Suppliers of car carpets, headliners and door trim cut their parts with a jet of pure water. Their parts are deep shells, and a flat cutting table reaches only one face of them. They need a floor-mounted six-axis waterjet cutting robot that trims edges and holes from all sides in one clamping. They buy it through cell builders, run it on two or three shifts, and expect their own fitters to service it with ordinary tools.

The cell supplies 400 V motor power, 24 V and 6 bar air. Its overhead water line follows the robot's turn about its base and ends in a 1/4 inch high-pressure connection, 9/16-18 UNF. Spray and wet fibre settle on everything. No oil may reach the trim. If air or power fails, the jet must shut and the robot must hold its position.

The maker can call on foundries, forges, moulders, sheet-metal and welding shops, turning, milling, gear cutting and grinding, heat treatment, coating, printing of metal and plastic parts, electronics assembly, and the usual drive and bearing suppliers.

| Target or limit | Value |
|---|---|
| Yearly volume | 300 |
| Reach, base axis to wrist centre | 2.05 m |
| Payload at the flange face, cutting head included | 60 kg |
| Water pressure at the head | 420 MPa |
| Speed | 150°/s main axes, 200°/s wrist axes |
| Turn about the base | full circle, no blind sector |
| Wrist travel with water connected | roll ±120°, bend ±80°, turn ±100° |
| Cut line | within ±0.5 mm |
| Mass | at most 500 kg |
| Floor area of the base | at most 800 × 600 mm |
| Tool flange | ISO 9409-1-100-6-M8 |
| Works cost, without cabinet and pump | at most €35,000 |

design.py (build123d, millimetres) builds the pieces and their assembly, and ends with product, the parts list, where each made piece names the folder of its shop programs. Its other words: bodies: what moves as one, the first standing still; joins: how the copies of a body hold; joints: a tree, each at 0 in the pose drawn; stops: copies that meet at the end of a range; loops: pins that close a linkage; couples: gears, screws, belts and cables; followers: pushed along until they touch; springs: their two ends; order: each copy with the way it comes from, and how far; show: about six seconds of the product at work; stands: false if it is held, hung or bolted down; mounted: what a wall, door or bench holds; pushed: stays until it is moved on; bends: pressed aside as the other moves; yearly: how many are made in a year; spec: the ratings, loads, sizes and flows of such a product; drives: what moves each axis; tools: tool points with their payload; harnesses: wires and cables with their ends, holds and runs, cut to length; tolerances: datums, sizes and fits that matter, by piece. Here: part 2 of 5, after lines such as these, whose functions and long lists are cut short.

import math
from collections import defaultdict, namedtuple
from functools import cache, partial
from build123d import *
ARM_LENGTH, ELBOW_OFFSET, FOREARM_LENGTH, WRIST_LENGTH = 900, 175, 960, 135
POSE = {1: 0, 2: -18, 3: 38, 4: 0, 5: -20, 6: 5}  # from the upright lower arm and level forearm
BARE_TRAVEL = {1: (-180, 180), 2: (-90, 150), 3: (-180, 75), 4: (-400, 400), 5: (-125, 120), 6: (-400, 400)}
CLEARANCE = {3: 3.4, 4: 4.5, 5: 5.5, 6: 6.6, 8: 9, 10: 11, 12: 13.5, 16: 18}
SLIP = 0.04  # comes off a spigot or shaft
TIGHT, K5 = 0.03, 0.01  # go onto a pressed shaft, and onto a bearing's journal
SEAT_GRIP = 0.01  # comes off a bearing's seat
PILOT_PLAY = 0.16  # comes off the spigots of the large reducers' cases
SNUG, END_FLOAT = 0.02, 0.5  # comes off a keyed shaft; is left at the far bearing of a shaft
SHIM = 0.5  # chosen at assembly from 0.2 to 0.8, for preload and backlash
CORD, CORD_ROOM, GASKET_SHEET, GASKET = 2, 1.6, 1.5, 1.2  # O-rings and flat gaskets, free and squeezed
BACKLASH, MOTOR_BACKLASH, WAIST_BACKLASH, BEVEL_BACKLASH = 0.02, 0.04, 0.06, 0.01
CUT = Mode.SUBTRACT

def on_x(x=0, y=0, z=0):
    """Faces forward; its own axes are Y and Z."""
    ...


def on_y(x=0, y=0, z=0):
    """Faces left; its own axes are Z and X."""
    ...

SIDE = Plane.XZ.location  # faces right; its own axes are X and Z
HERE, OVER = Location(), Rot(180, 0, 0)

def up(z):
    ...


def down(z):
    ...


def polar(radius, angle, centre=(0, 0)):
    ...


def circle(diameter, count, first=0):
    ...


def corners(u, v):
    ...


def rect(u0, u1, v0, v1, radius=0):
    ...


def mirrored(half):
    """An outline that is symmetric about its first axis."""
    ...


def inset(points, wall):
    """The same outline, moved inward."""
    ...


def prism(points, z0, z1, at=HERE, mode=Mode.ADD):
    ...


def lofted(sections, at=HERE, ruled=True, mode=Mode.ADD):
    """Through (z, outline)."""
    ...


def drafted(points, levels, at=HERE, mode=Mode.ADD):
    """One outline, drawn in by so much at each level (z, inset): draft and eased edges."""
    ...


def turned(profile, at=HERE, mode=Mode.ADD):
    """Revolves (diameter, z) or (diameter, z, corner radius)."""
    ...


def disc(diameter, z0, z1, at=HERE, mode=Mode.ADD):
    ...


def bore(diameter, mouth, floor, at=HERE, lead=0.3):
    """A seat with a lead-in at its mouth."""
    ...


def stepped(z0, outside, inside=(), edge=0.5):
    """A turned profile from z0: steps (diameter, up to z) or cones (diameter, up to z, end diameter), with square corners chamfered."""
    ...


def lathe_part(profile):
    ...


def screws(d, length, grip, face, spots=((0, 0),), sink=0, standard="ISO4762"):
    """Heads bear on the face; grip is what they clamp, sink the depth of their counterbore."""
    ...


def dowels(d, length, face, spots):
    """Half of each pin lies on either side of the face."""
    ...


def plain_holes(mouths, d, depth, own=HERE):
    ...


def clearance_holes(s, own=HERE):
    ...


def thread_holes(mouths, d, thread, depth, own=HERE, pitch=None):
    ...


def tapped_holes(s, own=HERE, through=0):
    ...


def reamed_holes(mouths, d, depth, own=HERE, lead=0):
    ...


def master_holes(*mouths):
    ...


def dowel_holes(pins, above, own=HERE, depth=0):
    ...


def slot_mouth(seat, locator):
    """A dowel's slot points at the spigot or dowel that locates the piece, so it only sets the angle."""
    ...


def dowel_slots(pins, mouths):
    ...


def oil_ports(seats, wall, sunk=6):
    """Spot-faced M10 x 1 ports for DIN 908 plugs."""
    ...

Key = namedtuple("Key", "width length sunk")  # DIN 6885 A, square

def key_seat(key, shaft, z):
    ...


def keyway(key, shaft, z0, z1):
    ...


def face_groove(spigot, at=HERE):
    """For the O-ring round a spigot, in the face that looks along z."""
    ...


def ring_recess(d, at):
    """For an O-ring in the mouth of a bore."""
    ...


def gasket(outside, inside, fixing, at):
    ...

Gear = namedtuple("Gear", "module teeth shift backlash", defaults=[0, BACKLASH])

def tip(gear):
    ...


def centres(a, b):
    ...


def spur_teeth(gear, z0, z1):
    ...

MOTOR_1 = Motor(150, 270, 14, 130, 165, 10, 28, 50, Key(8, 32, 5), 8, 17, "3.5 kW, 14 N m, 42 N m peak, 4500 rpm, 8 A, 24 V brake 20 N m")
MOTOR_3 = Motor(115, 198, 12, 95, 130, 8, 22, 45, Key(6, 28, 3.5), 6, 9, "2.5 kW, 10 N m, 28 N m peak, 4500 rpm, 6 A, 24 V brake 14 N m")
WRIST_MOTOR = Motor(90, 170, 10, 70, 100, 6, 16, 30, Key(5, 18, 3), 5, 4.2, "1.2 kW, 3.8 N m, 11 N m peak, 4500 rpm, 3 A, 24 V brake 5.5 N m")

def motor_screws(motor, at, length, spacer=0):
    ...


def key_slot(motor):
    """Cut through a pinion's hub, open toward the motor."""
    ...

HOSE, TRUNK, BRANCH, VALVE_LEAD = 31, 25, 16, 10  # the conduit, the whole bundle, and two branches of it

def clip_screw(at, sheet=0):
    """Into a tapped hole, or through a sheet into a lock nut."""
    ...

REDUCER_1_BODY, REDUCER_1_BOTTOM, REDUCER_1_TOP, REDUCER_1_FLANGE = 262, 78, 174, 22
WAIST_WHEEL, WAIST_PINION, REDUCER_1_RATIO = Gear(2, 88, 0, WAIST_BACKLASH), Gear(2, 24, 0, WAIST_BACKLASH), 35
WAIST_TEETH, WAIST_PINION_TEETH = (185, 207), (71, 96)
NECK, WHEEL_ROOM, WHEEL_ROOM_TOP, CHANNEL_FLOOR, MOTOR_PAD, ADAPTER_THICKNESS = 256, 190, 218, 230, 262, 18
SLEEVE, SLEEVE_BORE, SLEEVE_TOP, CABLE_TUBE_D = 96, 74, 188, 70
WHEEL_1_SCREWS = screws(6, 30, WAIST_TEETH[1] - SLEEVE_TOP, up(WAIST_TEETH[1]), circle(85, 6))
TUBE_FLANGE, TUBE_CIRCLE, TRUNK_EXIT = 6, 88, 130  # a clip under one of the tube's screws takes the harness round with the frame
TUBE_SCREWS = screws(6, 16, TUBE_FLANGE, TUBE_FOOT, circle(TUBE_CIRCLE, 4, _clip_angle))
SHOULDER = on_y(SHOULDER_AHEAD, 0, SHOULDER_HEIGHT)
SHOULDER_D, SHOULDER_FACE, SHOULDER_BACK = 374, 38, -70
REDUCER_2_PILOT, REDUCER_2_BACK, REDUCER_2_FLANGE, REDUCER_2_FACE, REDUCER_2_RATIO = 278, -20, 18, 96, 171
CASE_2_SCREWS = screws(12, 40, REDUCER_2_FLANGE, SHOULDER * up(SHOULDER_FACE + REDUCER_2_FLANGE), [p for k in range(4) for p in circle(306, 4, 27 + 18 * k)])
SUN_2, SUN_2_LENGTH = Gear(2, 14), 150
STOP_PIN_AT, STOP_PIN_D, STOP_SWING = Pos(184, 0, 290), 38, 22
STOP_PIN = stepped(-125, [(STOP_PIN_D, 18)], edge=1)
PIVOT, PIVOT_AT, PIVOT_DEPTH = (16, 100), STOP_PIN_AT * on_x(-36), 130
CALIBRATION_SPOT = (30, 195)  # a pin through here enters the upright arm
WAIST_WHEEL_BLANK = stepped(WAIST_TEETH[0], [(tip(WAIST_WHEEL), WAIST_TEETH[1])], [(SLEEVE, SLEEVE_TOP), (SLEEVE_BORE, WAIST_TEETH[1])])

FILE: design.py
WAIST_PINION_BLANK = stepped(5, [(42, WAIST_PINION_TEETH[0]), (tip(WAIST_PINION), WAIST_PINION_TEETH[1])], [(MOTOR_1.shaft, MOTOR_1.reach), (9, MOTOR_1.reach + 37), (15, WAIST_PINION_TEETH[1])])
TUBE_SEALS = (100, 224)  # in the carrier and in the frame
TUBE_GROOVES = [part for z in TUBE_SEALS for part in ((CABLE_TUBE_D - 0.1, z - 1.4), (CABLE_TUBE_D - 2 * CORD_ROOM, z + 1.4))]
WAIST_GROMMET_D, WAIST_GROMMET_SEAT = 62, CHANNEL_FLOOR - 28
POTTING_D, POTTING_FLOOR, POTTING_TOP = 48, WAIST_GROMMET_SEAT + 7, CHANNEL_FLOOR + 4
RUBBER_GRIP, CABLE_GRIP = 2, 0.4  # a grommet is so much larger than its hole, and smaller than its cable
CABLE_TUBE = stepped(REDUCER_1_BOTTOM - TUBE_FLANGE, [(100, REDUCER_1_BOTTOM), *TUBE_GROOVES, (CABLE_TUBE_D - 0.1, CHANNEL_FLOOR)],
                     [(70, REDUCER_1_BOTTOM, 59), (59, WAIST_GROMMET_SEAT), (WAIST_GROMMET_D, CHANNEL_FLOOR)], edge=1)


def make_waist_wheel():
    with BuildPart() as wheel:
        turned(WAIST_WHEEL_BLANK)
        spur_teeth(WAIST_WHEEL, *WAIST_TEETH)
        clearance_holes(WHEEL_1_SCREWS)
    return wheel.part


def motor_pinion(blank, gear, teeth, motor):
    with BuildPart() as pinion:
        turned(blank)
        spur_teeth(gear, *teeth)
        prism(key_slot(motor), 0, 30, on_x(), CUT)
    return pinion.part


def make_waist_pinion():
    return motor_pinion(WAIST_PINION_BLANK, WAIST_PINION, WAIST_PINION_TEETH, MOTOR_1)


def make_cable_tube():
    with BuildPart() as tube:
        turned(CABLE_TUBE)
        clearance_holes(TUBE_SCREWS)
    return tube.part


def make_stop_pin():
    with BuildPart() as part:
        turned(STOP_PIN)
        plain_holes([on_x(STOP_PIN_D / 2)], PIVOT[0] + 0.25, STOP_PIN_D + 1)
    return part.part


def make_waist_grommet():
    """An unslit cup that shuts the cable tube; the bare wires are spread in its well."""
    d = WAIST_GROMMET_D + RUBBER_GRIP
    return lathe_part(stepped(WAIST_GROMMET_SEAT, [(d, CHANNEL_FLOOR), (d, POTTING_TOP, POTTING_D + 4)], [(TRUNK - CABLE_GRIP, POTTING_FLOOR), (POTTING_D, POTTING_TOP)], edge=1))


def make_potting():
    """Fills the well to its brim, round and between all the wires; the room of the bundle is left free as a whole"""
    return lathe_part(stepped(POTTING_FLOOR, [(POTTING_D, POTTING_TOP)], [(TRUNK, POTTING_TOP)], edge=0))


# ================================================================== axis 2 and the lower arm
# z, inner face, half depth, where the bevel starts, half depth of the outer face, outer face
ARM_ROWS = [(40, 99, 116, 172, 82, 215), (180, 99, 118, 173, 81, 215), (320, 99, 118, 175, 80, 216), (450, 113, 113, 185, 76, 226),
            (575, 133, 108, 196, 71, 235), (720, 140, 102, 199, 64, 238), (870, 141, 95, 196, 58, 236)]
ARM_WALL, ARM_CROWN = 10, 2.5
ELBOW = on_y(z=ARM_LENGTH)
HUB, HUB_PILOT, HEAD, HEAD_PILOT, REDUCER_3_FACE = 254, 150, 206, 158, 138
HUB_SCREWS = screws(10, 80, 62, on_y(y=REDUCER_2_FACE + 62), [polar(108, a) for a in range(75, 286, 15)], sink=20)
HUB_INNER_SCREWS = screws(10, 50, 32, on_y(y=REDUCER_2_FACE + 32), [polar(108, a) for a in (-12, 0, 12)], sink=4)
HEAD_SCREWS = screws(8, 50, 36, ELBOW * up(REDUCER_3_FACE + 36), [polar(88, a) for a in range(-105, 106, 15)], sink=16)
HEAD_INNER_SCREWS = screws(8, 40, 26, ELBOW * up(REDUCER_3_FACE + 26), [polar(88, a) for a in (171, 189)], sink=4)
ARM_WINDOWS = [rect(-36, 36, 72, 144, 36), rect(-30, 30, 215, 480, 30), rect(-27, 27, 786, 840, 27)]
ARM_CLIPS = [Plane((0, y, z), (1, 0, 0), (0, 1, 0)).location for y, z in ((219, 165), (239, 560), (242, 756))]
BRACKET_SEAT = 219
BRACKET_SCREWS = screws(8, 20, 10, on_y(y=BRACKET_SEAT + 10), [(z, x) for z in (218, 318) for x in (-44, 44)])
ARM_PAD_AT = on_x(120, 134, 344)
ARM_PAD_SCREW = screws(8, 20, 10, ARM_PAD_AT * up(10), standard="ISO7380")
DAMPER_2_AT, DAMPER_3_AT = Pos(0, 97, 0) * SIDE, Pos(0, 138, 0) * SIDE
DAMPER_2, DAMPER_3 = [(82, 186, 4), (102, 222, 4), (84, 270, 6), (44, 254, 6), (44, 190, 6)], rect(56, 90, 722, 780, 6)
DAMPER_3_MIDDLE = (DAMPER_3[0][1] + DAMPER_3[2][1]) / 2
DAMPERS_3_AT = [DAMPER_3_AT, DAMPER_3_AT * Pos(0, 2 * DAMPER_3_MIDDLE) * Rot(0, 0, 180)]  # the same damper, turned about, ends the backward travel
DAMPER_LUGS = [(DAMPER_2_AT, rect(16, 44, 185, 252, 5), 15), *((at, rect(30, 56, 724, 778, 5), 11) for at in DAMPERS_3_AT)]  # they back the dampers
DAMPER_2_SCREWS = screws(6, 25, 16, DAMPER_2_AT * up(16), [(66, 208), (72, 244)], standard="ISO7380")
REAR_DAMPER_AT = DAMPER_2_AT * Pos(2 * CALIBRATION_SPOT[0], 0, DAMPER_2_SCREWS.grip) * Rot(0, 180, 0)  # the same damper, turned over, behind the lug
REAR_DAMPER_SCREWS = DAMPER_2_SCREWS._replace(seats=[REAR_DAMPER_AT * DAMPER_2_AT.inverse() * seat * down(-DAMPER_2_SCREWS.grip) for seat in DAMPER_2_SCREWS.seats])
ARM_RIBS = [rect(139, 147, z0, z1, 3.5) for z0, z1 in ((36, 158), (212, 312))]
DAMPER_3_SCREWS, REAR_DAMPER_3_SCREWS = (screws(6, 20, 12, at * up(12), [(73, 736), (73, 766)], standard="ISO7380") for at in DAMPERS_3_AT)
ARM_VENTS = [on_y(0, 126, z) for z in (245, 450)]  # they also clamp it for milling
ARM_DRAIN = Pos(0, 190, 0) * Rot(0, 140, 0) * up(84)


def arm_section(inner, depth, bevel, land, outer):
    half = [(depth, inner + ARM_CROWN, 14), (depth, bevel, 14), (land, outer - ARM_CROWN, 18)]
    return [(0, inner), *half, (0, outer), *((-x, y, r) for x, y, r in half[::-1])]


@cache
def arm_skin():
    with BuildPart() as skin:
        lofted([(z, arm_section(*row)) for z, *row in ARM_ROWS], ruled=False)
        prism([(0, 46), (130, 54), (130, 856), (0, 864), (-130, 856), (-130, 54)], -300, 0, SIDE, Mode.INTERSECT)
        turned([(0, REDUCER_2_FACE), (HUB, REDUCER_2_FACE), (HUB, 166, 4), (166, 176, 5), (160, 206, 12), (0, 214)], on_y())
        turned([(0, REDUCER_3_FACE), (HEAD, REDUCER_3_FACE), (HEAD, 180, 4), (148, 187, 4), (114, 228, 12), (0, 235)], ELBOW)
        for clip in ARM_CLIPS:
            drafted(rect(-10, 40, -14, 14, 8), [(-12, -3), (0, 0)], clip)
        for seat in BRACKET_SCREWS.seats:
            turned([(0, -20), (26, -20), (20, -10), (0, -10)], seat)
        drafted(rect(-24, 24, -26, 26, 6), [(-10, -2), (0, 0)], ARM_PAD_AT)
        for at, shape in ((DAMPER_2_AT, DAMPER_2), *((at, DAMPER_3) for at in DAMPERS_3_AT)):
            drafted(shape, [(-10, -2), (0, 0)], at)
        drafted(DAMPER_2, [(DAMPER_2_SCREWS.grip, 0), (DAMPER_2_SCREWS.grip + 10, -2)], REAR_DAMPER_AT)
        for rib in ARM_RIBS:
            drafted(rib, [(112, -1.5), (122, 1.5)], on_x())
        for at, shape, height in DAMPER_LUGS:
            drafted(shape, [(-6, -0.1), (height, 0.5)], at)
    return skin.part


@cache
def arm_room():
    with BuildPart() as room:
        lofted([(z, inset(arm_section(*row), ARM_WALL)) for z, *row in ARM_ROWS], ruled=False)
        prism(rect(-130, 130, 64, 846), -300, 0, SIDE, Mode.INTERSECT)
        disc(HUB, 90, 130, on_y(), CUT)
        disc(HEAD, 130, 166, ELBOW, CUT)
        turned([(0, 112), (170, 112, 8), (170, 158, 8), (142, 170), (140, 198, 8), (0, 204)], on_y())
        turned([(0, 153), (130, 153, 6), (130, 182, 6), (98, 220, 6), (0, 225)], ELBOW)
        prism(rect(-50, 50, 130, 199, 8), 30, 70)
        prism(rect(-34, 34, 166, 219, 8), 840, 880)
        for window in ARM_WINDOWS:
            prism(window, -260, -190, SIDE)
    return room.part


def make_lower_arm():
    with BuildPart() as arm:
        add(arm_skin())
        add(arm_room(), mode=CUT)
        disc(218, REDUCER_3_FACE - 6, REDUCER_3_FACE, ELBOW, CUT)
        bore(HUB_PILOT, REDUCER_2_FACE, REDUCER_2_FACE + 6, on_y())
        bore(HEAD_PILOT, REDUCER_3_FACE, REDUCER_3_FACE + 5, ELBOW)
        for pattern in (HUB_SCREWS, HUB_INNER_SCREWS, HEAD_SCREWS, HEAD_INNER_SCREWS):
            clearance_holes(pattern)
        for pattern in (*map(clip_screw, ARM_CLIPS), BRACKET_SCREWS, ARM_PAD_SCREW, DAMPER_2_SCREWS, REAR_DAMPER_SCREWS, DAMPER_3_SCREWS, REAR_DAMPER_3_SCREWS):
            tapped_holes(pattern, through=16)
        reamed_holes([DAMPER_2_AT * Pos(*CALIBRATION_SPOT, DAMPER_LUGS[0][2])], 8, 14)
        master_holes(ELBOW * Pos(*polar(96, 7.5), 183))
        plain_holes([ARM_DRAIN], 24, 18)
        plain_holes(ARM_VENTS, CLEARANCE[6], 32)
    return arm.part


def make_reducer_2_case():
    with BuildPart() as case:
        turned(stepped(REDUCER_2_BACK, [(REDUCER_2_PILOT - PILOT_PLAY, SHOULDER_FACE), (328, SHOULDER_FACE + REDUCER_2_FLANGE), (280, 91)], [(248, 20), (260, 56), (248, 91)], edge=1))
        face_groove(REDUCER_2_PILOT, down(SHOULDER_FACE))
        clearance_holes(CASE_2_SCREWS, SHOULDER)
    return case.part


def make_reducer_2_carrier():
    with BuildPart() as carrier:
        turned(stepped(REDUCER_2_BACK, [(247.9, 20.05), (259.9, 55.95), (247.9, REDUCER_2_FACE), (HUB_PILOT - SLIP, REDUCER_2_FACE + 5)],
                       [(52, 2), (tip(SUN_2) + 1, 82), (110, REDUCER_2_FACE + 5)], edge=1))
        face_groove(HUB_PILOT, up(REDUCER_2_FACE))
        tapped_holes(HUB_SCREWS, on_y())
        tapped_holes(HUB_INNER_SCREWS, on_y())
    return carrier.part


def damper(shape, thickness, fixing, at):
    with BuildPart() as block:
        prism(shape, 0, thickness)
        plain_holes(fixing.seats, fixing.d + 2, thickness + 0.5, at)  # for the spacer sleeves
    return block.part


def make_shoulder_damper():
    return damper(DAMPER_2, DAMPER_2_SCREWS.grip, DAMPER_2_SCREWS, DAMPER_2_AT)


def make_elbow_damper():
    return damper(DAMPER_3, DAMPER_3_SCREWS.grip, DAMPER_3_SCREWS, DAMPER_3_AT)


def make_arm_pad():
    return damper(rect(-29, 29, -29, 29, 3), ARM_PAD_SCREW.grip, ARM_PAD_SCREW, ARM_PAD_AT)


# ================================================================== axis 3 and the elbow housing
HOUSING_BACK, HOUSING_FRONT, HOUSING_LEFT, HOUSING_RIGHT, HOUSING_WALL = -58, 250, 120, -185, 8
MOTOR_WALL, GEAR_WALL, BEARING_WALL = 136, 154, 180  # faces of the wall between motors and gears
MOTOR_3_FACE, REDUCER_3_BACK, REDUCER_3_PILOT, REDUCER_3_RATIO = 10, 58, 100, 145
SIDE_OPENING = 160


def housing_section(bottom, top, bevel, right=HOUSING_RIGHT + 2):
    return [(HOUSING_LEFT, bottom + 48, 20), (HOUSING_LEFT, top - bevel, 16), (HOUSING_LEFT - 0.8 * bevel, top - 2, 16), (0, top), (right + 64, top - 3, 30),
            (right, top - 74, 30), (right, bottom + 50, 20), (right + 45, bottom + 3, 20), (0, bottom), (70, bottom + 2, 20)]


HOUSING_ROWS = [(HOUSING_BACK, housing_section(80, 338, 18, -176)), (110, housing_section(56, 350, 22)), (HOUSING_FRONT, housing_section(35, 340, 62))]
REAR_OUTLINE, FRONT_OUTLINE = ([p for p in HOUSING_ROWS[k][1] if p[0]] for k in (0, -1))
REAR_OPENING = [(68, 92, 10), (104, 128, 10), (104, 300, 20), (80, 320, 20), (-104, 320, 20), (-158, 256, 20), (-158, 138, 20), (-116, 92, 10)]
GEAR_OPENING = [(110, 135, 30), (110, 215, 30), (50, 300, 30), (-120, 300, 30), (-170, 245, 30), (-170, 110, 30), (-125, 62, 30), (40, 62, 30), (60, 76, 30)]
REAR_STOP_3 = [(124, 160, 4), (116, 182, 4), (91, 182, 4), (90, 114, 4), (142, 108, 6)]  # the stop's heel meets the arm's rear damper
BELLY = [(-98, 98, 97), (-98, -100, 97), (120, -112, 50), (178, -50, 20), (178, 98)]

# The gear room, about the forearm's axis
ROLL = on_x(z=ELBOW_OFFSET)
MOTOR_PINION, FIRST_WHEEL = Gear(1.25, 13, 0.3, MOTOR_BACKLASH), Gear(1.25, 90, -0.3, MOTOR_BACKLASH)
TURN_MOTOR_PINION, TURN_WHEEL = Gear(1.25, 42, 0, MOTOR_BACKLASH), Gear(1.25, 61, 0, MOTOR_BACKLASH)  # axis 6 takes its last 5 to 1 at the flange
COUNTER_PINION, ROLL_WHEEL = Gear(2, 12, 0.35), Gear(2, 104, -0.35)
COUNTER_ANGLE, COUNTER_BEARING, INNER_BEARING = 160, (15, 35, 11), (10, 22, 6)
COUNTER = polar(centres(COUNTER_PINION, ROLL_WHEEL), COUNTER_ANGLE)
MOTOR_ANGLE = {4: 24, 5: 34, 6: 214}
MOTOR_SPOT = {k: polar(centres(MOTOR_PINION, FIRST_WHEEL), a, COUNTER if k == 4 else (0, 0)) for k, a in MOTOR_ANGLE.items()}
WRIST_MOTOR_AT = {k: ROLL * Pos(*spot, MOTOR_WALL) for k, spot in MOTOR_SPOT.items()}
WRIST_MOTOR_SCREWS = {k: motor_screws(WRIST_MOTOR, at, 20) for k, at in WRIST_MOTOR_AT.items()}
STEADY_BEARING, STEADY_SEAT, STEADY_FLANGE, STEADY_REACH = (20, 42, 12), GEAR_WALL - MOTOR_WALL - 2, 72, 46  # carries a long pinion right behind its teeth
REAR_TEETH, MIDDLE_TEETH, ROLL_TEETH = (188, 202), (208, 222), (230, HOUSING_FRONT)

MOTOR_3_AT = on_y(y=MOTOR_3_FACE) * Rot(0, 0, 90)
MOTOR_3_SCREWS = motor_screws(MOTOR_3, MOTOR_3_AT, 30)
MOTOR_PADS = [(at, WRIST_MOTOR, 112) for at in WRIST_MOTOR_AT.values()] + [(MOTOR_3_AT, MOTOR_3, 148)]
CARRIER_3_SCREWS = screws(10, 80, 60, on_y(y=REDUCER_3_BACK + 60), circle(126, 12), sink=24)
CARRIER_3_SEAL = 140  # the O-ring lies outside these screws, whose heads stand in the oil
HOUSING_PILOTS = [seat * up(-CARRIER_3_SCREWS.grip) for seat in CARRIER_3_SCREWS.seats[::3]]  # drilled through, to clamp it for milling
SUN_3, SUN_3_LENGTH = Gear(1.5, 14), 110
SUN_3_SCREW = screws(6, 80, SUN_3_LENGTH - MOTOR_3.reach, MOTOR_3_AT * up(SUN_3_LENGTH))
NOSE_SCREWS = screws(8, 30, 14, on_x(HOUSING_FRONT + 14), [(104, 262), (56, 321), (-25, 323), (-108, 320), (-161, 270), (-158, 79), (-40, 50), (62, 54), (104, 98)], sink=34)
NOSE_DOWELS = dowels(8, 20, on_x(HOUSING_FRONT), [(-100, 50), (82, 292)])
NOSE_SLOT = slot_mouth(*NOSE_DOWELS.seats[::-1]) * OVER  # the dowel by the countershaft locates the nose cone, the other enters this slot
REAR_COVER_AT = on_x(HOUSING_BACK - GASKET)
REAR_SCREWS = screws(6, 20, 8 + GASKET, REAR_COVER_AT * down(-8), [(y, -z) for y, z in ((112, 150), (108, 319), (-30, 328), (-140, 293), (-167, 150))], sink=50)
SIDE_COVER_AT = Pos(0, HOUSING_RIGHT, 0) * SIDE
SIDE_SCREWS = screws(5, 16, 5, SIDE_COVER_AT * up(5), circle(176, 6))
WRIST_MOTOR_CLIP = Plane((MOTOR_WALL + 2, -124, 160), (0, -1, 0), (-1, 0, 0)).location
HOSE_ENTRY, HOSE_ENTRY_D = on_x(176, -100, -8), 40
CABLE_BRACKET_FOOT, CABLE_BRACKET_SHEET = 180, 4
CABLE_BRACKET_SCREWS = screws(6, 16, CABLE_BRACKET_SHEET, on_x(CABLE_BRACKET_FOOT + CABLE_BRACKET_SHEET), [(-10, -36), (34, -36)])
MOUNT_THICKNESS = 10
MOUNT_SCREWS = screws(8, 25, MOUNT_THICKNESS, on_y(y=HOUSING_LEFT + MOUNT_THICKNESS), [(298, 30), (298, 146)], standard="ISO7380")
HOUSING_MASTER = on_y(30, HOUSING_LEFT, 197)
TOP_PADS, TOP_PAD_FACE = (70, 160), 354  # for the user's equipment
BELLY_BOSSES = [(on_y(138, 57, -34), 46), (on_y(116, 57, 20), 18)]
HOUSING_PLUGS = [on_y(205, HOUSING_LEFT - 1, z) for z in (125, 255)]
REDUCER_3_PLUGS = [on_x(-95, 34, z) * OVER for z in (-12, 14)]  # filler and vent; they drain with the forearm upright


@cache
def housing_skin():
    with BuildPart() as skin:
        lofted(HOUSING_ROWS, on_x(), ruled=False)
        drafted(BELLY, [(-52, 6), (-46, 1), (0, 0), (166, 3), (179, 14)], SIDE)
        turned([(0, REDUCER_3_BACK - 2), (195, REDUCER_3_BACK - 2), (199, 130), (0, 130)], on_y(), CUT)  # saddle for the reducer
        turned([(0, 30), (186, 30), (182, REDUCER_3_BACK - 2), (158, REDUCER_3_BACK - 2), (156, REDUCER_3_BACK), (0, REDUCER_3_BACK)], on_y())
        turned([(0, -30), (190, -30), (188, 0), (0, 0)], SIDE_COVER_AT)
        drafted([(134, 63, 4), (190, 51, 4), (180, 160, 6), *REAR_STOP_3], [(-134, 2), (-70, 0)], SIDE)  # stop for the arm's dampers
        drafted([(160, -48), (CABLE_BRACKET_FOOT + 2, -48), (CABLE_BRACKET_FOOT + 2, -22), (160, -22)], [(-44, 1), (0, 0), (24, 1)], SIDE)
        for x in TOP_PADS:
            drafted(rect(x - 14, x + 14, TOP_PAD_FACE - 14, TOP_PAD_FACE, 4), [(-50, 1.1), (0, 0), (80, 1.7)], SIDE)
        for at, d in BELLY_BOSSES:
            turned([(0, -8), (d + 3, -8), (d, 0), (0.7 * d, 0), (0.6 * d, -3), (0, -3)], at)
    return skin.part


@cache
def housing_rooms():
    """The dry room of the motors, and the oil room of the gears."""
    inside = [(x, inset(points, HOUSING_WALL)) for x, points in HOUSING_ROWS]
    with BuildPart() as belly:
        drafted(inset(BELLY, HOUSING_WALL + 2), [(-2 - MOTOR_3_FACE, 0), (160, 2), (168, 10)], SIDE)
        prism([(92, 30, 8), (92, -20, 20), (62, -92, 8), (116, -100, 30), (166, -46, 10), (166, 30, 8)], -40, 0, SIDE)
        prism(rect(HOUSING_BACK + 18, 20, 50, 110), -2 - MOTOR_3_FACE, 124, SIDE)
        prism(rect(MOTOR_WALL + 2, 200, 36, 120), -20, 200, SIDE, CUT)
    with BuildPart() as dry:
        lofted(inside, on_x(), ruled=False)
        prism(rect(-200, 200, 0, 400), HOUSING_BACK + 18, MOTOR_WALL + 2, on_x(), Mode.INTERSECT)
        disc(170, MOTOR_3_FACE + 2, 70, on_y(), CUT)
        for seat in (*MOUNT_SCREWS.seats, HOUSING_MASTER * up(20)):
            turned([(0, -36), (22, -36), (30, -4), (0, -4)], seat, CUT)
        add(belly)
        prism(REAR_OPENING, HOUSING_BACK - 8, HOUSING_BACK + 20, on_x())
        for at, motor, pad in MOTOR_PADS:
            disc(pad, -2, 3, at, CUT)
        disc(210, REDUCER_3_BACK - 10, 130, on_y(), CUT)
        disc(SIDE_OPENING - 5, -30, 4, SIDE_COVER_AT)
    with BuildPart() as wet:
        lofted(inside, on_x(), ruled=False)
        prism(rect(-200, 200, 0, 400), GEAR_WALL, HOUSING_FRONT - 26, on_x(), Mode.INTERSECT)
        prism(GEAR_OPENING, HOUSING_FRONT - 30, HOUSING_FRONT + 8, on_x())
        for spot, d in (((0, 0), 36), (COUNTER, 50)):
            turned([(0, GEAR_WALL - 1), (d + 6, GEAR_WALL - 1), (d, BEARING_WALL), (0, BEARING_WALL)], ROLL * Pos(*spot), CUT)
    return dry.part, wet.part


def make_elbow_housing():
    with BuildPart() as housing:
        add(housing_skin())
        add(housing_rooms(), mode=CUT)
        for at, motor, pad in MOTOR_PADS:
            disc(pad + 2, -6, 0, at, CUT)
            disc(motor.pilot, 0, REDUCER_3_BACK - MOTOR_3_FACE, at, CUT)
        for axis in (4, 5):
            disc(STEADY_FLANGE + 0.4, STEADY_SEAT, STEADY_SEAT + 4, WRIST_MOTOR_AT[axis], CUT)
        bore(REDUCER_3_PILOT, REDUCER_3_BACK, REDUCER_3_BACK - 6, on_y())
        bore(SIDE_OPENING, 0, -20, SIDE_COVER_AT)
        ring_recess(SIDE_OPENING, SIDE_COVER_AT)
        for spot, (_, d, width) in (((0, 0), INNER_BEARING), (COUNTER, COUNTER_BEARING)):
            bore(d + SNUG, BEARING_WALL, BEARING_WALL - width, ROLL * Pos(*spot), 0.8)
            disc(d - 4, BEARING_WALL - width - 2, BEARING_WALL, ROLL * Pos(*spot), CUT)
        prism(rect(-30, 50, -52, -18), CABLE_BRACKET_FOOT, CABLE_BRACKET_FOOT + 4, on_x(), CUT)
        disc(HOSE_ENTRY_D + 12, -2, 4, HOSE_ENTRY, CUT)
        disc(HOSE_ENTRY_D, -14, 0, HOSE_ENTRY, CUT)
        for pattern in (*WRIST_MOTOR_SCREWS.values(), MOTOR_3_SCREWS, CARRIER_3_SCREWS, NOSE_SCREWS, REAR_SCREWS, SIDE_SCREWS, MOUNT_SCREWS, clip_screw(WRIST_MOTOR_CLIP)):
            tapped_holes(pattern)
        tapped_holes(CABLE_BRACKET_SCREWS, through=15)
        plain_holes(HOUSING_PILOTS, CLEARANCE[6], REDUCER_3_BACK - MOTOR_3_FACE + 1)
        dowel_holes(NOSE_DOWELS, False)
        thread_holes([Pos(x, y, TOP_PAD_FACE) for x in TOP_PADS for y in (-65, 35)], 6, 7, 9)
        master_holes(HOUSING_MASTER)
        oil_ports(HOUSING_PLUGS, 12)
        oil_ports(REDUCER_3_PLUGS, 52)
    return housing.part

def make_reducer_3_carrier():
    with BuildPart() as carrier:
        turned(stepped(REDUCER_3_BACK - 5, [(REDUCER_3_PILOT - SLIP, REDUCER_3_BACK), (155.9, 85.05), (163.9, 109.95), (155.9, 130)], [(42, 68), (tip(SUN_3) + 1, 122), (90, 130)], edge=1))
        face_groove(CARRIER_3_SEAL, down(REDUCER_3_BACK))
        clearance_holes(CARRIER_3_SCREWS, on_y())
    return carrier.part


def make_reducer_3_case():
    with BuildPart() as case:
        turned(stepped(REDUCER_3_BACK + 2, [(192, 124), (214, REDUCER_3_FACE), (HEAD_PILOT - SLIP, REDUCER_3_FACE + 4)], [(156, 85), (164, 110), (156, 132), (148, REDUCER_3_FACE + 4)], edge=1))
        face_groove(HEAD_PILOT, up(REDUCER_3_FACE))
        tapped_holes(HEAD_SCREWS, ELBOW)
        tapped_holes(HEAD_INNER_SCREWS, ELBOW)
    return case.part


REAR_COVER_LEVELS = [(-10, 1), (-22, 9), (-42, 26), (-52, 42)]
REAR_COVER_HOLLOW = [(4, 17), (-16, 18), (-38, 29), (-47, 44)]
REAR_COVER_OUTLINE = [REAR_OUTLINE[0], (HOUSING_LEFT, 336, 26), *REAR_OUTLINE[3:]]


def rear_cover_skin(stock=0):
    with BuildPart() as skin:
        drafted(REAR_COVER_OUTLINE, [(stock, 0.5 - stock / 20), *REAR_COVER_LEVELS])
    return skin.part


def rear_cover_room():
    with BuildPart() as room:
        drafted(REAR_COVER_OUTLINE, REAR_COVER_HOLLOW)
    return room.part


def make_rear_cover():
    with BuildPart() as cover:
        add(rear_cover_skin())
        add(rear_cover_room(), mode=CUT)
        clearance_holes(REAR_SCREWS, REAR_COVER_AT)
    return cover.part


def make_rear_gasket():
    return gasket(inset(REAR_COVER_OUTLINE, 1), inset(REAR_COVER_OUTLINE, 17), REAR_SCREWS, REAR_COVER_AT)


SIDE_COVER = stepped(-3, [(SIDE_OPENING - 0.2, 0), (188, 5), (162, 12, 150)], [(152, 3), (152, 7, 144), (0, 12)])


def make_side_cover():
    with BuildPart() as cover:
        turned(SIDE_COVER)
        clearance_holes(SIDE_SCREWS, SIDE_COVER_AT)
    return cover.part


def make_hose_grommet():
    """Its lip catches behind the wall."""
    return lathe_part(stepped(-14, [(HOSE_ENTRY_D - 2, -9.8, HOSE_ENTRY_D + 5), (HOSE_ENTRY_D + RUBBER_GRIP, -2), (HOSE_ENTRY_D + 8, 3)], [(HOSE - CABLE_GRIP, 3)], edge=1))


def strip(line, thickness, radius):
    """The side view of a bent strip that lies to the left of the line."""
    at = [Vector(*p) for p in line]
    near, far = [], []
    for k, p in enumerate(at):
        u, v = (p - at[k - 1] if k else at[1] - p).normalized(), (at[k + 1] - p if p is not at[-1] else p - at[k - 1]).normalized()
        turn, q = round(u.cross(v).Z, 3), p + Vector(-u.Y - v.Y, u.X + v.X) * (thickness / (1 + u.dot(v)))
        near.append((p.X, p.Y, turn and radius + thickness * (turn > 0)))
        far.append((q.X, q.Y, turn and radius + thickness * (turn < 0)))
    return near + far[::-1]


CABLE_BRACKET_FRONT, CABLE_BRACKET_SIDES, CABLE_BRACKET_RADIUS = 292, (-24, 52), 4
CABLE_BRACKET_LINE = [(CABLE_BRACKET_FRONT, 56), (CABLE_BRACKET_FRONT, -16), (CABLE_BRACKET_FOOT, -16), (CABLE_BRACKET_FOOT, -48)]
ELBOW_CLIP = Plane((CABLE_BRACKET_FRONT, 36, 10), (0, 0, 1), (-1, 0, 0)).location
VALVE_CLIP = Plane((CABLE_BRACKET_FRONT + CABLE_BRACKET_SHEET, 6, 20), (0, 0, 1), (1, 0, 0)).location


def make_cable_bracket():
    with BuildPart() as bracket:
        prism(strip(CABLE_BRACKET_LINE, CABLE_BRACKET_SHEET, CABLE_BRACKET_RADIUS), -CABLE_BRACKET_SIDES[1], -CABLE_BRACKET_SIDES[0], SIDE)
        clearance_holes(CABLE_BRACKET_SCREWS)
        for clip in (ELBOW_CLIP, VALVE_CLIP):
            clearance_holes(clip_screw(clip, CABLE_BRACKET_SHEET))
    return bracket.part


# ================================================================== axis 4: nose cone, forearm and its shafts
NOSE_TIP, ROLL_BEARING, ROLL_SEAL = 402, (90, 125, 23), (105, 130, 12)
FRONT_BEARING = NOSE_TIP - 1 - ROLL_SEAL[2] - ROLL_BEARING[2]
NOSE_BOSS_TURN, NOSE_BOSS_TOP = Rot(0, 0, 22.5), 81
NOSE_POCKETS = [[(-78, 170, 6), (-150, 176, 8), (-150, 120, 8), (-112, 80, 8), (-30, 74, 6), (-30, 100, 6), (-66, 128, 30)],
                [(-84, 246, 6), (-62, 228, 4), (-24, 254, 30), (50, 250, 6), (36, 294, 8), (-104, 294, 8)]]


def octagon(half, radius):
    return [(*polar(half / math.cos(math.pi / 8), 45 * k - 22.5, (0, ELBOW_OFFSET)), radius) for k in range(8)]


def nose_skin(stock=0):
    with BuildPart() as skin:
        lofted([(HOUSING_FRONT - stock, inset(FRONT_OUTLINE, -stock / 9)), (HOUSING_FRONT + 18, inset(FRONT_OUTLINE, 2)), (296, octagon(104, 40)), (384, octagon(74, 68))], on_x())
        turned([(0, 380), (147, 380), (143, NOSE_TIP + stock), (0, NOSE_TIP + stock)], ROLL)
        drafted(rect(66, NOSE_BOSS_TOP, -11, 11, 4), [(350, -0.6), (398, 0.4)], ROLL * NOSE_BOSS_TURN)
    return skin.part


def nose_pocket(shape):
    with BuildPart() as pocket:
        drafted(shape, [(HOUSING_FRONT - 4, 0), (HOUSING_FRONT + 12, 1), (HOUSING_FRONT + 14, 3)], on_x())
    return pocket.part


def make_nose_cone():
    with BuildPart() as nose:
        add(nose_skin())
        add([nose_pocket(shape) for shape in NOSE_POCKETS], mode=CUT)
        disc(ROLL_BEARING[1] - 8, HOUSING_FRONT, NOSE_TIP, ROLL, CUT)
        bore(ROLL_BEARING[1] - SEAT_GRIP, HOUSING_FRONT, HOUSING_FRONT + 1 + SHIM + ROLL_BEARING[2], ROLL)
        disc(ROLL_BEARING[1] - SEAT_GRIP, FRONT_BEARING, NOSE_TIP, ROLL, CUT)
        bore(ROLL_SEAL[1], NOSE_TIP, NOSE_TIP - ROLL_SEAL[2], ROLL)
        bore(COUNTER_BEARING[1] - SEAT_GRIP, HOUSING_FRONT, HOUSING_FRONT + 12 + END_FLOAT, ROLL * Pos(*COUNTER))
        disc(31, HOUSING_FRONT, HOUSING_FRONT + 14, ROLL * Pos(*COUNTER), CUT)
        clearance_holes(NOSE_SCREWS)
        dowel_holes(NOSE_DOWELS._replace(seats=NOSE_DOWELS.seats[:1]), True)
        dowel_slots(NOSE_DOWELS, [NOSE_SLOT])
        master_holes(ROLL * NOSE_BOSS_TURN * on_x(NOSE_BOSS_TOP, 0, 386))
    return nose.part


FORK_BACK = -194  # from the wrist centre
TUBE_END, TUBE_FLANGE = FOREARM_LENGTH + FORK_BACK, 16
WRIST_OUTLINE = mirrored([(106, 0), (105.4, 40, 14), (70, 72, 14), (-70, 72, 14), (-105.4, 40, 14), (-106, 0)])
TUBE_AT = on_x(-FOREARM_LENGTH)  # the forearm's pieces count from axis 3
WRIST_SCREWS = screws(8, 30, TUBE_FLANGE, TUBE_AT * down(TUBE_END - TUBE_FLANGE), corners(25, 62) + corners(80, 48))
FORK_SIDE, JACKING_HOLES = 105, [(0, -63), (0, 63)]  # two screws in these push the wrist off its pins
FOREARM_CLAMP = Plane((FORK_BACK - TUBE_FLANGE / 2, -FORK_SIDE, 0), (0, 0, 1), (0, -1, 0)).location
CLAMP_FLAT = rect(-FORK_SIDE - 21, -FORK_SIDE, -55, 55)
ROLL_SCREWS = screws(8, 25, 12, TUBE_AT * down(HOUSING_FRONT - 11), circle(68, 8, 22.5), sink=9)
ROLL_DOWEL = dowels(6, 16, TUBE_AT * up(HOUSING_FRONT + 1), [(36, 0), (-36, 0)])
ROLL_SLOTS = [slot_mouth(TUBE_AT.inverse() * seat, up(HOUSING_FRONT + 1)) for seat in ROLL_DOWEL.seats]  # radial, so the dowels take torque and leave the centring to the spigot
SHAFT_BEARING, BEND_SHAFT_BORE, INNER_SEAL = (30, 47, 9), 16, (14, 22, 4)
SHAFT_REAR_SEAT, SHAFT_FRONT_SEAT = HOUSING_FRONT - 4, TUBE_END - 10 - SHAFT_BEARING[2]
ROLL_SPIGOT, SHAFT_SHOULDER = 54, SHAFT_REAR_SEAT + SHAFT_BEARING[2]  # the spigot centres the roll wheel on the tube
BEND_SEAL, BEND_SEAL_FLOOR, BEND_TRACK = (35, 47, 7), SHAFT_REAR_SEAT - 4, (30, 35, 13)  # keeps the elbow's oil out of the forearm
BEND_HUB_END = SHAFT_REAR_SEAT - BEND_TRACK[2]
TUBE_SKIN = [(132, NOSE_TIP + 2), (132, NOSE_TIP + 10, 20), (124, 450, 200), (100, 700, 200), (100, 735, 20), (114, TUBE_END - TUBE_FLANGE + 1)]
TUBE_HOLLOW = [(42, 280), (68, 295), (68, 410), (104, 450), (82, 700), (82, 722), (42, 740)]
TRACK_SEAT, TRACK_START, TRACK_END = 98, FRONT_BEARING + ROLL_BEARING[2], NOSE_TIP + 2  # the seal runs on a hard stainless ring
TUBE_JOURNALS = [(88, HOUSING_FRONT + 1), (90 + K5, HOUSING_FRONT + 2), (90 + K5, TRACK_START), (TRACK_SEAT - 1, TRACK_START),
                 (TRACK_SEAT + 2 * TIGHT, TRACK_START + 1), (TRACK_SEAT + 2 * TIGHT, TRACK_END)]
SEAL_TRACK = stepped(TRACK_START + 0.5, [(ROLL_SEAL[0] - 2, TRACK_START + 2.5, ROLL_SEAL[0]), (ROLL_SEAL[0], TRACK_END)], [(TRACK_SEAT, TRACK_END)])
TUBE_RECESS = [(ROLL_SPIGOT + 1, HOUSING_FRONT + 1), (ROLL_SPIGOT, HOUSING_FRONT + 1.5), (ROLL_SPIGOT, SHAFT_SHOULDER), (42, SHAFT_SHOULDER)]
TUBE_MOUTH = [(42, SHAFT_FRONT_SEAT), (SHAFT_BEARING[1] - SEAT_GRIP, SHAFT_FRONT_SEAT), (SHAFT_BEARING[1] - SEAT_GRIP, TUBE_END - 10.5), (48, TUBE_END - 10), (96, TUBE_END - 10), (96, TUBE_END)]


def make_forearm_tube():
    with BuildPart() as tube:
        turned([(0, HOUSING_FRONT + 1), *TUBE_JOURNALS, *TUBE_SKIN, (0, TUBE_END - TUBE_FLANGE + 1)])
        prism(WRIST_OUTLINE, TUBE_END - TUBE_FLANGE, TUBE_END)
        turned([(0, HOUSING_FRONT + 1), *TUBE_RECESS, *TUBE_HOLLOW, *TUBE_MOUTH, (0, TUBE_END)], mode=CUT)
        clearance_holes(WRIST_SCREWS, TUBE_AT)
        tapped_holes(ROLL_SCREWS, TUBE_AT)
        reamed_holes([post * down(IDLER_SPAN) for post in IDLER_POSTS], IDLER_PIN[0] + TIGHT, IDLER_PIN[1] - IDLER_PIN_SUNK - IDLER_SPAN + 1, TUBE_AT, lead=0.8)
        thread_holes([Pos(*spot, TUBE_END) for spot in JACKING_HOLES], 8, TUBE_FLANGE + 3, TUBE_FLANGE + 5)
        prism(CLAMP_FLAT, TUBE_END - TUBE_FLANGE, TUBE_END, mode=CUT)
        tapped_holes(clamp_screws(FOREARM_CLAMP), TUBE_AT)
        master_holes(NOSE_BOSS_TURN * on_x(TUBE_SKIN[0][0] / 2, 0, NOSE_TIP + 9))
        dowel_holes(ROLL_DOWEL, True, TUBE_AT)
    return tube.part


ROLL_WHEEL_BLANK = stepped(ROLL_TEETH[0], [(tip(ROLL_WHEEL), ROLL_TEETH[1] - 2), (100, HOUSING_FRONT + 1), (ROLL_SPIGOT - SNUG, SHAFT_SHOULDER - 0.5)],
                           [(BEND_SEAL[1], BEND_SEAL_FLOOR), (42, SHAFT_REAR_SEAT), (SHAFT_BEARING[1] - SEAT_GRIP, SHAFT_SHOULDER - 0.5)])
KEY_4, KEY_4_SHORT, KEY_5, KEY_6, KEY_6_SHORT = Key(4, 16, 2.5), Key(4, 10, 2.5), Key(5, 22, 3), Key(6, 25, 3.5), Key(6, 16, 3.5)
SHAFT_PINION, IDLER, SIDE_WHEEL = Gear(1.5, 18), Gear(1.5, 30), Gear(1.5, 36)
BEND_TEETH, TURN_TEETH = (TUBE_END + 5, TUBE_END + 20), (TUBE_END + 22, TUBE_END + 35)
WRIST_FLOOR = TUBE_END + 36
COUNTER_TEETH = (ROLL_TEETH[0] - 2, HOUSING_FRONT - 1)
COUNTERSHAFT = stepped(BEARING_WALL - 11, [(15 + K5, BEARING_WALL), (17 + TIGHT, MIDDLE_TEETH[1]), (20, COUNTER_TEETH[0]), (tip(COUNTER_PINION), COUNTER_TEETH[1]),
                                           (20, HOUSING_FRONT + 1), (15 + K5, HOUSING_FRONT + 12)])
BEND_SHAFT = stepped(REAR_TEETH[1] + 2, [(28 - SNUG, MIDDLE_TEETH[0] - 1.6), (26.6, MIDDLE_TEETH[0]), (28 - SNUG, BEND_HUB_END + 0.5), (30 + K5, SHAFT_SHOULDER),
                                         (32, SHAFT_FRONT_SEAT - END_FLOAT), (30 + K5, TUBE_END - 9), (23, BEND_TEETH[0]), (tip(SHAFT_PINION), BEND_TEETH[1])],
                     [(INNER_SEAL[1], REAR_TEETH[1] + 2 + INNER_SEAL[2]), (BEND_SHAFT_BORE, BEND_TEETH[1])])
TURN_SHAFT = stepped(BEARING_WALL - 6, [(10 + K5, BEARING_WALL), (12 - SNUG, REAR_TEETH[1]), (14, TURN_TEETH[0]), (12 + TIGHT, WRIST_FLOOR), (10 + K5, WRIST_FLOOR + 6)])
COUNTER_KEY, BEND_KEY = (KEY_5, 17, 208), (KEY_6_SHORT, 28, 220)  # key, shaft, place
TURN_KEYS = [(KEY_4, 12, 191), (KEY_4_SHORT, 12, TURN_TEETH[0] + 7)]
COUNTER_WHEEL_BLANK = stepped(BEARING_WALL, [(24, BEARING_WALL + 1), (34, MIDDLE_TEETH[0]), (tip(FIRST_WHEEL), MIDDLE_TEETH[1])], [(17, MIDDLE_TEETH[1])])
TURN_WHEEL_BLANK = stepped(BEARING_WALL, [(18, BEARING_WALL + 1), (30, REAR_TEETH[0]), (tip(TURN_WHEEL), REAR_TEETH[1])], [(12, REAR_TEETH[1])])
BEND_WHEEL_BLANK = stepped(MIDDLE_TEETH[0], [(tip(FIRST_WHEEL), MIDDLE_TEETH[1]), (40, BEND_HUB_END)], [(28, BEND_HUB_END)])
TURN_PINION_BLANK = stepped(TURN_TEETH[0], [(tip(SHAFT_PINION), TURN_TEETH[1]), (18, WRIST_FLOOR)], [(12, WRIST_FLOOR)])
SHORT_TEETH, LONG_TEETH = ((a - 1 - MOTOR_WALL, b + 1 - MOTOR_WALL) for a, b in (REAR_TEETH, MIDDLE_TEETH))
SHORT_PINION_BLANK = stepped(5, [(26, SHORT_TEETH[0]), (tip(TURN_MOTOR_PINION), SHORT_TEETH[1])], [(WRIST_MOTOR.shaft, WRIST_MOTOR.reach), (6, SHORT_TEETH[1])])
STEADY_END = STEADY_REACH + STEADY_BEARING[2]
LONG_PINION_BLANK = stepped(5, [(26, STEADY_REACH), (STEADY_BEARING[0] + K5, STEADY_END + 1), (13.6, LONG_TEETH[0]), (tip(MOTOR_PINION), LONG_TEETH[1])],
                            [(WRIST_MOTOR.shaft, WRIST_MOTOR.reach), (6, LONG_TEETH[1])])
PINION_STEADY = stepped(4, [(WRIST_MOTOR.pilot + 2 * TIGHT, STEADY_SEAT), (STEADY_FLANGE, STEADY_SEAT + 4), (60, 40, 48), (48, STEADY_END)],
                        [(STEADY_BEARING[1] + 2, STEADY_REACH - 2), (STEADY_BEARING[1] + SNUG, STEADY_END)])


def make_seal_track():
    return lathe_part(SEAL_TRACK)


def make_roll_wheel():
    with BuildPart() as wheel:
        turned(ROLL_WHEEL_BLANK)
        spur_teeth(ROLL_WHEEL, *ROLL_TEETH)
        clearance_holes(ROLL_SCREWS, TUBE_AT)
        dowel_slots(ROLL_DOWEL, ROLL_SLOTS)
        plain_holes([down(ROLL_TEETH[0]) * Pos(*p) for p in circle(150, 10)], 25, 19)  # lightening
    return wheel.part


def keyed_gear(blank, gear, teeth, key, shaft):
    with BuildPart() as wheel:
        turned(blank)
        spur_teeth(gear, *teeth)
        keyway(key, shaft, min(z for _, z in blank), max(z for _, z in blank))
    return wheel.part


def make_counter_wheel():
    return keyed_gear(COUNTER_WHEEL_BLANK, FIRST_WHEEL, MIDDLE_TEETH, *COUNTER_KEY[:2])


def make_bend_wheel():
    return keyed_gear(BEND_WHEEL_BLANK, FIRST_WHEEL, MIDDLE_TEETH, *BEND_KEY[:2])


def make_turn_wheel():
    return keyed_gear(TURN_WHEEL_BLANK, TURN_WHEEL, REAR_TEETH, *TURN_KEYS[0][:2])


def make_turn_pinion():
    return keyed_gear(TURN_PINION_BLANK, SHAFT_PINION, TURN_TEETH, *TURN_KEYS[1][:2])


def make_short_pinion():
    return motor_pinion(SHORT_PINION_BLANK, TURN_MOTOR_PINION, SHORT_TEETH, WRIST_MOTOR)


def make_long_pinion():
    return motor_pinion(LONG_PINION_BLANK, MOTOR_PINION, LONG_TEETH, WRIST_MOTOR)


def make_pinion_steady():
    return lathe_part(PINION_STEADY)


def make_countershaft():
    with BuildPart() as shaft:
        turned(COUNTERSHAFT)
        spur_teeth(COUNTER_PINION, *COUNTER_TEETH)
        key_seat(*COUNTER_KEY)
    return shaft.part


def make_bend_shaft():
    with BuildPart() as shaft:
        turned(BEND_SHAFT)
        spur_teeth(SHAFT_PINION, *BEND_TEETH)
        key_seat(*BEND_KEY)
    return shaft.part


def make_turn_shaft():
    with BuildPart() as shaft:
        turned(TURN_SHAFT)
        for key in TURN_KEYS:
            key_seat(*key)
    return shaft.part


def make_circlip():
    """DIN 471, 28 x 1.5."""
    with BuildPart() as clip:
        disc(33, 0, 1.5, Pos(-0.6, 0))
        disc(26.6, 0, 1.5, mode=CUT)
        prism(rect(0, 20, -1.5, 1.5), 0, 1.5, mode=CUT)
    return clip.part


# ================================================================== axes 5 and 6: the wrist, about its centre
CHEEK, CHEEK_INNER, CHEEK_OUTER, CHEEK_ROOM = 186, 46, 98, 156
CHEEK_FLOOR = CHEEK_INNER + 12  # this wall feeds the bearing's boss as the casting freezes
TILT_BEARING, TILT_SEAL, TILT_BEARING_Y = (70, 90, 10), (68, 85, 8), 60  # the seal's track passes freely through the bearing
PINION_Y, PINION_FRONT, PINION_SPACER = 70, 81.5, 23
BEVEL_BEARING, ABUTMENT = (20, 42, 15), 37  # 32004, a pair on each bevel pinion and on the cross shaft
PINION_REAR = PINION_FRONT + 2 * BEVEL_BEARING[2] + PINION_SPACER + SHIM
BEVEL_PINION, BEVEL_RING, MITRE, REDUCER_6_RATIO = Gear(2.5, 12, 0.35), Gear(2.5, 60, -0.35), Gear(2.5, 18), 5
FORK_FLOOR = WRIST_FLOOR - FOREARM_LENGTH
GEAR_POCKET = mirrored([(101, 22, 16), (45, 52, 16), (-45, 52, 16), (-101, 22, 16)])
SIDES = (HERE, OVER)  # the left cheek drives axis 5, the right one axis 6
_near, _far = centres(SHAFT_PINION, IDLER), centres(IDLER, SIDE_WHEEL)
IDLER_ANGLE = math.degrees(math.acos((_near ** 2 + PINION_Y ** 2 - _far ** 2) / (2 * _near * PINION_Y)))
IDLER_SPOT = polar(_near, IDLER_ANGLE)
IDLER_POSTS = [side * on_x(FORK_FLOOR, *IDLER_SPOT) * OVER for side in SIDES]
IDLER_PIN, IDLER_PIN_SUNK, IDLER_SPAN = (12, 80), 24, 46  # held in fork and forearm, which they also dowel together
PINION_AT = on_x(0, PINION_Y) * OVER  # its z runs back from the cone's apex
KEEPER_ROOM, KEEPER_THICKNESS, END_WASHER = 61, 6, (6.6, 22, 2)
KEEPER_SCREWS = screws(4, 16, KEEPER_THICKNESS, PINION_AT * up(PINION_REAR + KEEPER_THICKNESS), circle(52, 6, 30))
FORK_HOLES = [on_y(x, FORK_SIDE, z) for x, z in ((-126, -30), (-146, 22))]  # for the user's cables
COVER_SCREWS = screws(4, 14, 6, on_y(y=CHEEK_OUTER + 6), circle(170, 8, 22.5), standard="ISO10642")
WRIST_CLAMP = Plane((-107, -FORK_SIDE, 0), (0, 0, 1), (0, -1, 0)).location
TILT_HALF, TILT_SEAT, TILT_SPIGOT, NOSE_D, NOSE_BACK, NOSE_FACE = 44.5, 41.5, 66, 116, 95, 112
REDUCER_6_STEPS = [(62, 64), (78, 99), (90, NOSE_FACE)]  # input housing, ring gear and pilot
MITRE_FRONT, MITRE_BACK, MITRE_BORE, MITRE_WAY = 17, 41.5, 17, 50
RING_SEAT, RING_BACK, RING_BORE, CROSS_FLANGE = 88, 94, 80, 77
RING_CIRCLE, RING_HOLES = 94, 16  # the screws' friction carries a bevel ring's torque
CROSS_SPACER = 2  # with a shim, between the inner rings
CROSS_BEARINGS = (MITRE_BACK + SHIM, MITRE_BACK + BEVEL_BEARING[2] + CROSS_SPACER + 2 * SHIM)
CROSS_SHIM = CROSS_BEARINGS[1] + BEVEL_BEARING[2]  # under the cross shaft's shoulder
HUB_5_SCREWS = screws(6, 50, 40, on_y(y=TILT_SEAT + 40), circle(54, 6), sink=12)
HUB_5_DOWELS = dowels(8, 14, on_y(y=TILT_SEAT), circle(54, 2, 90))
HUB_5_SPIGOT, HUB_5_POSITION = TILT_SPIGOT - SNUG, 0.015  # both dowels drive axis 5 without play, so their holes lie within this zone and the spigot slides
TRUNNION_SCREWS = screws(4, 40, 30, OVER * on_y(y=TILT_SEAT + 30), circle(58, 8), sink=3.5)  # midway between the mitre gear's opening and the spigot's rim
CROSS_TURN = 90 + 180 / MITRE.teeth - POSE[6]
BEND_RING_TURN, TURN_RING_TURN = (turn % (360 / BEVEL_RING.teeth) for turn in (-POSE[5], POSE[5] - CROSS_TURN))
CASE_6_SCREWS = screws(5, 12, 5, on_x(NOSE_FACE + 5), circle(102, 8, 22.5), sink=5)
FLANGE_SCREWS = screws(6, 20, 6, on_x(122), circle(42, 6, 30), sink=7)
FLANGE_DOWEL = dowels(6, 12, on_x(116), [(22, 0)])
MITRE_SCREW = screws(6, 12, END_WASHER[2] + 0.5, down(MITRE_FRONT - END_WASHER[2]), standard="ISO7380")
MITRE_KEY = (KEY_5, MITRE_BORE, 30)


def ring_screws(turn=0):
    return screws(5, 16, RING_BACK - RING_SEAT, up(RING_BACK), circle(RING_CIRCLE, RING_HOLES, 360 / RING_HOLES + turn))


@cache
def fork_skin():
    with BuildPart() as skin:
        waist = mirrored([(106, 0), (105.4, 39, 16), (87, 60, 16), (-87, 60, 16), (-105.4, 39, 16), (-106, 0)])
        front = mirrored([(97, 0), (96, 60, 14), (84, 78, 14), (-84, 78, 14), (-96, 60, 14), (-97, 0)])
        lofted([(FORK_BACK, WRIST_OUTLINE), (-140, WRIST_OUTLINE), (-96, waist), (-42, front)], on_x())
        turned([(0, -CHEEK_OUTER), (CHEEK - 4, -CHEEK_OUTER), (CHEEK, 2 - CHEEK_OUTER), (CHEEK, CHEEK_OUTER - 2), (CHEEK - 4, CHEEK_OUTER), (0, CHEEK_OUTER)], on_y())
    return skin.part


@cache
def fork_room():
    """The gap between the cheeks, with room for the nose at both ends of its swing, and the hollow of each cheek."""
    with BuildPart() as room:
        prism(rect(-122, 110, -CHEEK_INNER, CHEEK_INNER, 8), -110, 110)
        prism(mirrored([(-82, 0, 10), (-124, 52)]), -CHEEK_INNER, CHEEK_INNER, SIDE, CUT)  # a web that backs the pinions' bores
        for angle in BARE_TRAVEL[5]:
            turned([(0, NOSE_BACK - 3), (NOSE_D + 6, NOSE_BACK - 3, 2), (NOSE_D + 6, 116), (134, 121), (134, 150), (0, 150)], Rot(0, angle, 0) * on_x())
        for side in SIDES:
            turned([(0, 40), (80, 40), (80, 72), (104, 72, 2), (106, CHEEK_FLOOR, 4), (CHEEK_ROOM - 4, CHEEK_FLOOR, 4), (CHEEK_ROOM - 4, 112), (0, 112)], side * on_y())
    return room.part


def gear_pocket(stock=0):
    with BuildPart() as pocket:
        prism(inset(GEAR_POCKET, stock), FORK_BACK - 6, FORK_FLOOR - stock, on_x())
    return pocket.part


def make_wrist_fork():
    with BuildPart() as fork:
        add(fork_skin())
        add([fork_room(), gear_pocket()], mode=CUT)
        bore(INNER_BEARING[1] + SNUG, FORK_FLOOR, FORK_FLOOR + INNER_BEARING[2] + END_FLOAT, on_x(), 0.8)
        disc(18, FORK_FLOOR, FORK_FLOOR + 8, on_x(), CUT)
        for side in SIDES:
            cheek = side * on_y()
            prism(rect(-60, 60, FORK_BACK, 0), FORK_SIDE, 112, cheek, CUT)
            disc(CHEEK + 1, CHEEK_OUTER, 112, cheek, CUT)
            bore(CHEEK_ROOM, CHEEK_OUTER, TILT_BEARING_Y + TILT_BEARING[2], cheek)
            bore(TILT_BEARING[1] - SEAT_GRIP, TILT_BEARING_Y + TILT_BEARING[2], TILT_BEARING_Y, cheek)
            disc(TILT_SEAL[1], CHEEK_INNER - 1, TILT_BEARING_Y, cheek, CUT)
            disc(KEEPER_ROOM, PINION_REAR, -FORK_FLOOR + 1, side * PINION_AT, CUT)
            bore(BEVEL_BEARING[1] - SEAT_GRIP, PINION_REAR, PINION_FRONT, side * PINION_AT)
            disc(ABUTMENT, 56, PINION_FRONT, side * PINION_AT, CUT)
            ring_recess(CHEEK_ROOM, cheek * up(CHEEK_OUTER))
            tapped_holes(KEEPER_SCREWS, side)
            tapped_holes(COVER_SCREWS, side)
        tapped_holes(WRIST_SCREWS)
        tapped_holes(clamp_screws(WRIST_CLAMP))
        reamed_holes(IDLER_POSTS, IDLER_PIN[0], IDLER_PIN_SUNK + 1)
        thread_holes(FORK_HOLES, 6, 7, 9)
        master_holes(Pos(0, CHEEK_INNER + 10, CHEEK / 2))
    return fork.part


WRIST_COVER = stepped(CHEEK_OUTER - 3, [(CHEEK_ROOM - 0.1, CHEEK_OUTER), (CHEEK - 4, CHEEK_OUTER + 6)], edge=1)
COVER_PLUG, COVER_BOSS, COVER_HOLLOW = up(CHEEK_OUTER + 6), 22, 148


def make_wrist_cover():
    with BuildPart() as cover:
        turned(WRIST_COVER)
        turned(rect(COVER_BOSS, COVER_HOLLOW, CHEEK_OUTER - 3, CHEEK_OUTER + 2), mode=CUT)
        clearance_holes(COVER_SCREWS, on_y())
        thread_holes([COVER_PLUG], 10, 11, 13, pitch=1)
    return cover.part


IDLER_TEETH = SIDE_WHEEL_TEETH = (2, 15)
IDLER_BORE = 18 - TIGHT / 2
IDLER_BLANK = stepped(-14.9, [(26, IDLER_TEETH[0]), (tip(IDLER), 14.9)], [(IDLER_BORE, 14.9)])
SIDE_WHEEL_BORE = 19  # shrunk on
SIDE_WHEEL_BLANK = stepped(-15, [(36, SIDE_WHEEL_TEETH[0]), (tip(SIDE_WHEEL), 15)], [(SIDE_WHEEL_BORE, 15)])
SIDE_WHEEL_Z = 15 - FORK_FLOOR
SIDE_KEY = (KEY_6, SIDE_WHEEL_BORE, SIDE_WHEEL_Z)
SIDE_WHEEL_SCREW = screws(6, 12, END_WASHER[2] + 0.5, PINION_AT * up(SIDE_WHEEL_Z + 15 + END_WASHER[2]), standard="ISO7380")
IDLER_SPACER = stepped(30.2, [(22, IDLER_SPAN)], [(12.1, IDLER_SPAN)], edge=0.3)
BEND_IDLER_HALF, BEND_IDLER_TEETH, BEND_IDLER_BEARING = 12.5, (-7, 7), (12.05, 19, 12)  # the teeth of axis 5's idler stand midway over two bearings, which share their load
BEND_IDLER_BORE, BEND_IDLER_FLOAT = BEND_IDLER_BEARING[1] - TIGHT / 2, 0.2
BEND_IDLER_BLANK = stepped(-BEND_IDLER_HALF, [(28, BEND_IDLER_TEETH[0]), (tip(IDLER), BEND_IDLER_TEETH[1]), (28, BEND_IDLER_HALF)], [(BEND_IDLER_BORE, BEND_IDLER_HALF)])
BEND_SPACER_LENGTH = IDLER_SPAN / 2 - BEND_IDLER_HALF - BEND_IDLER_FLOAT
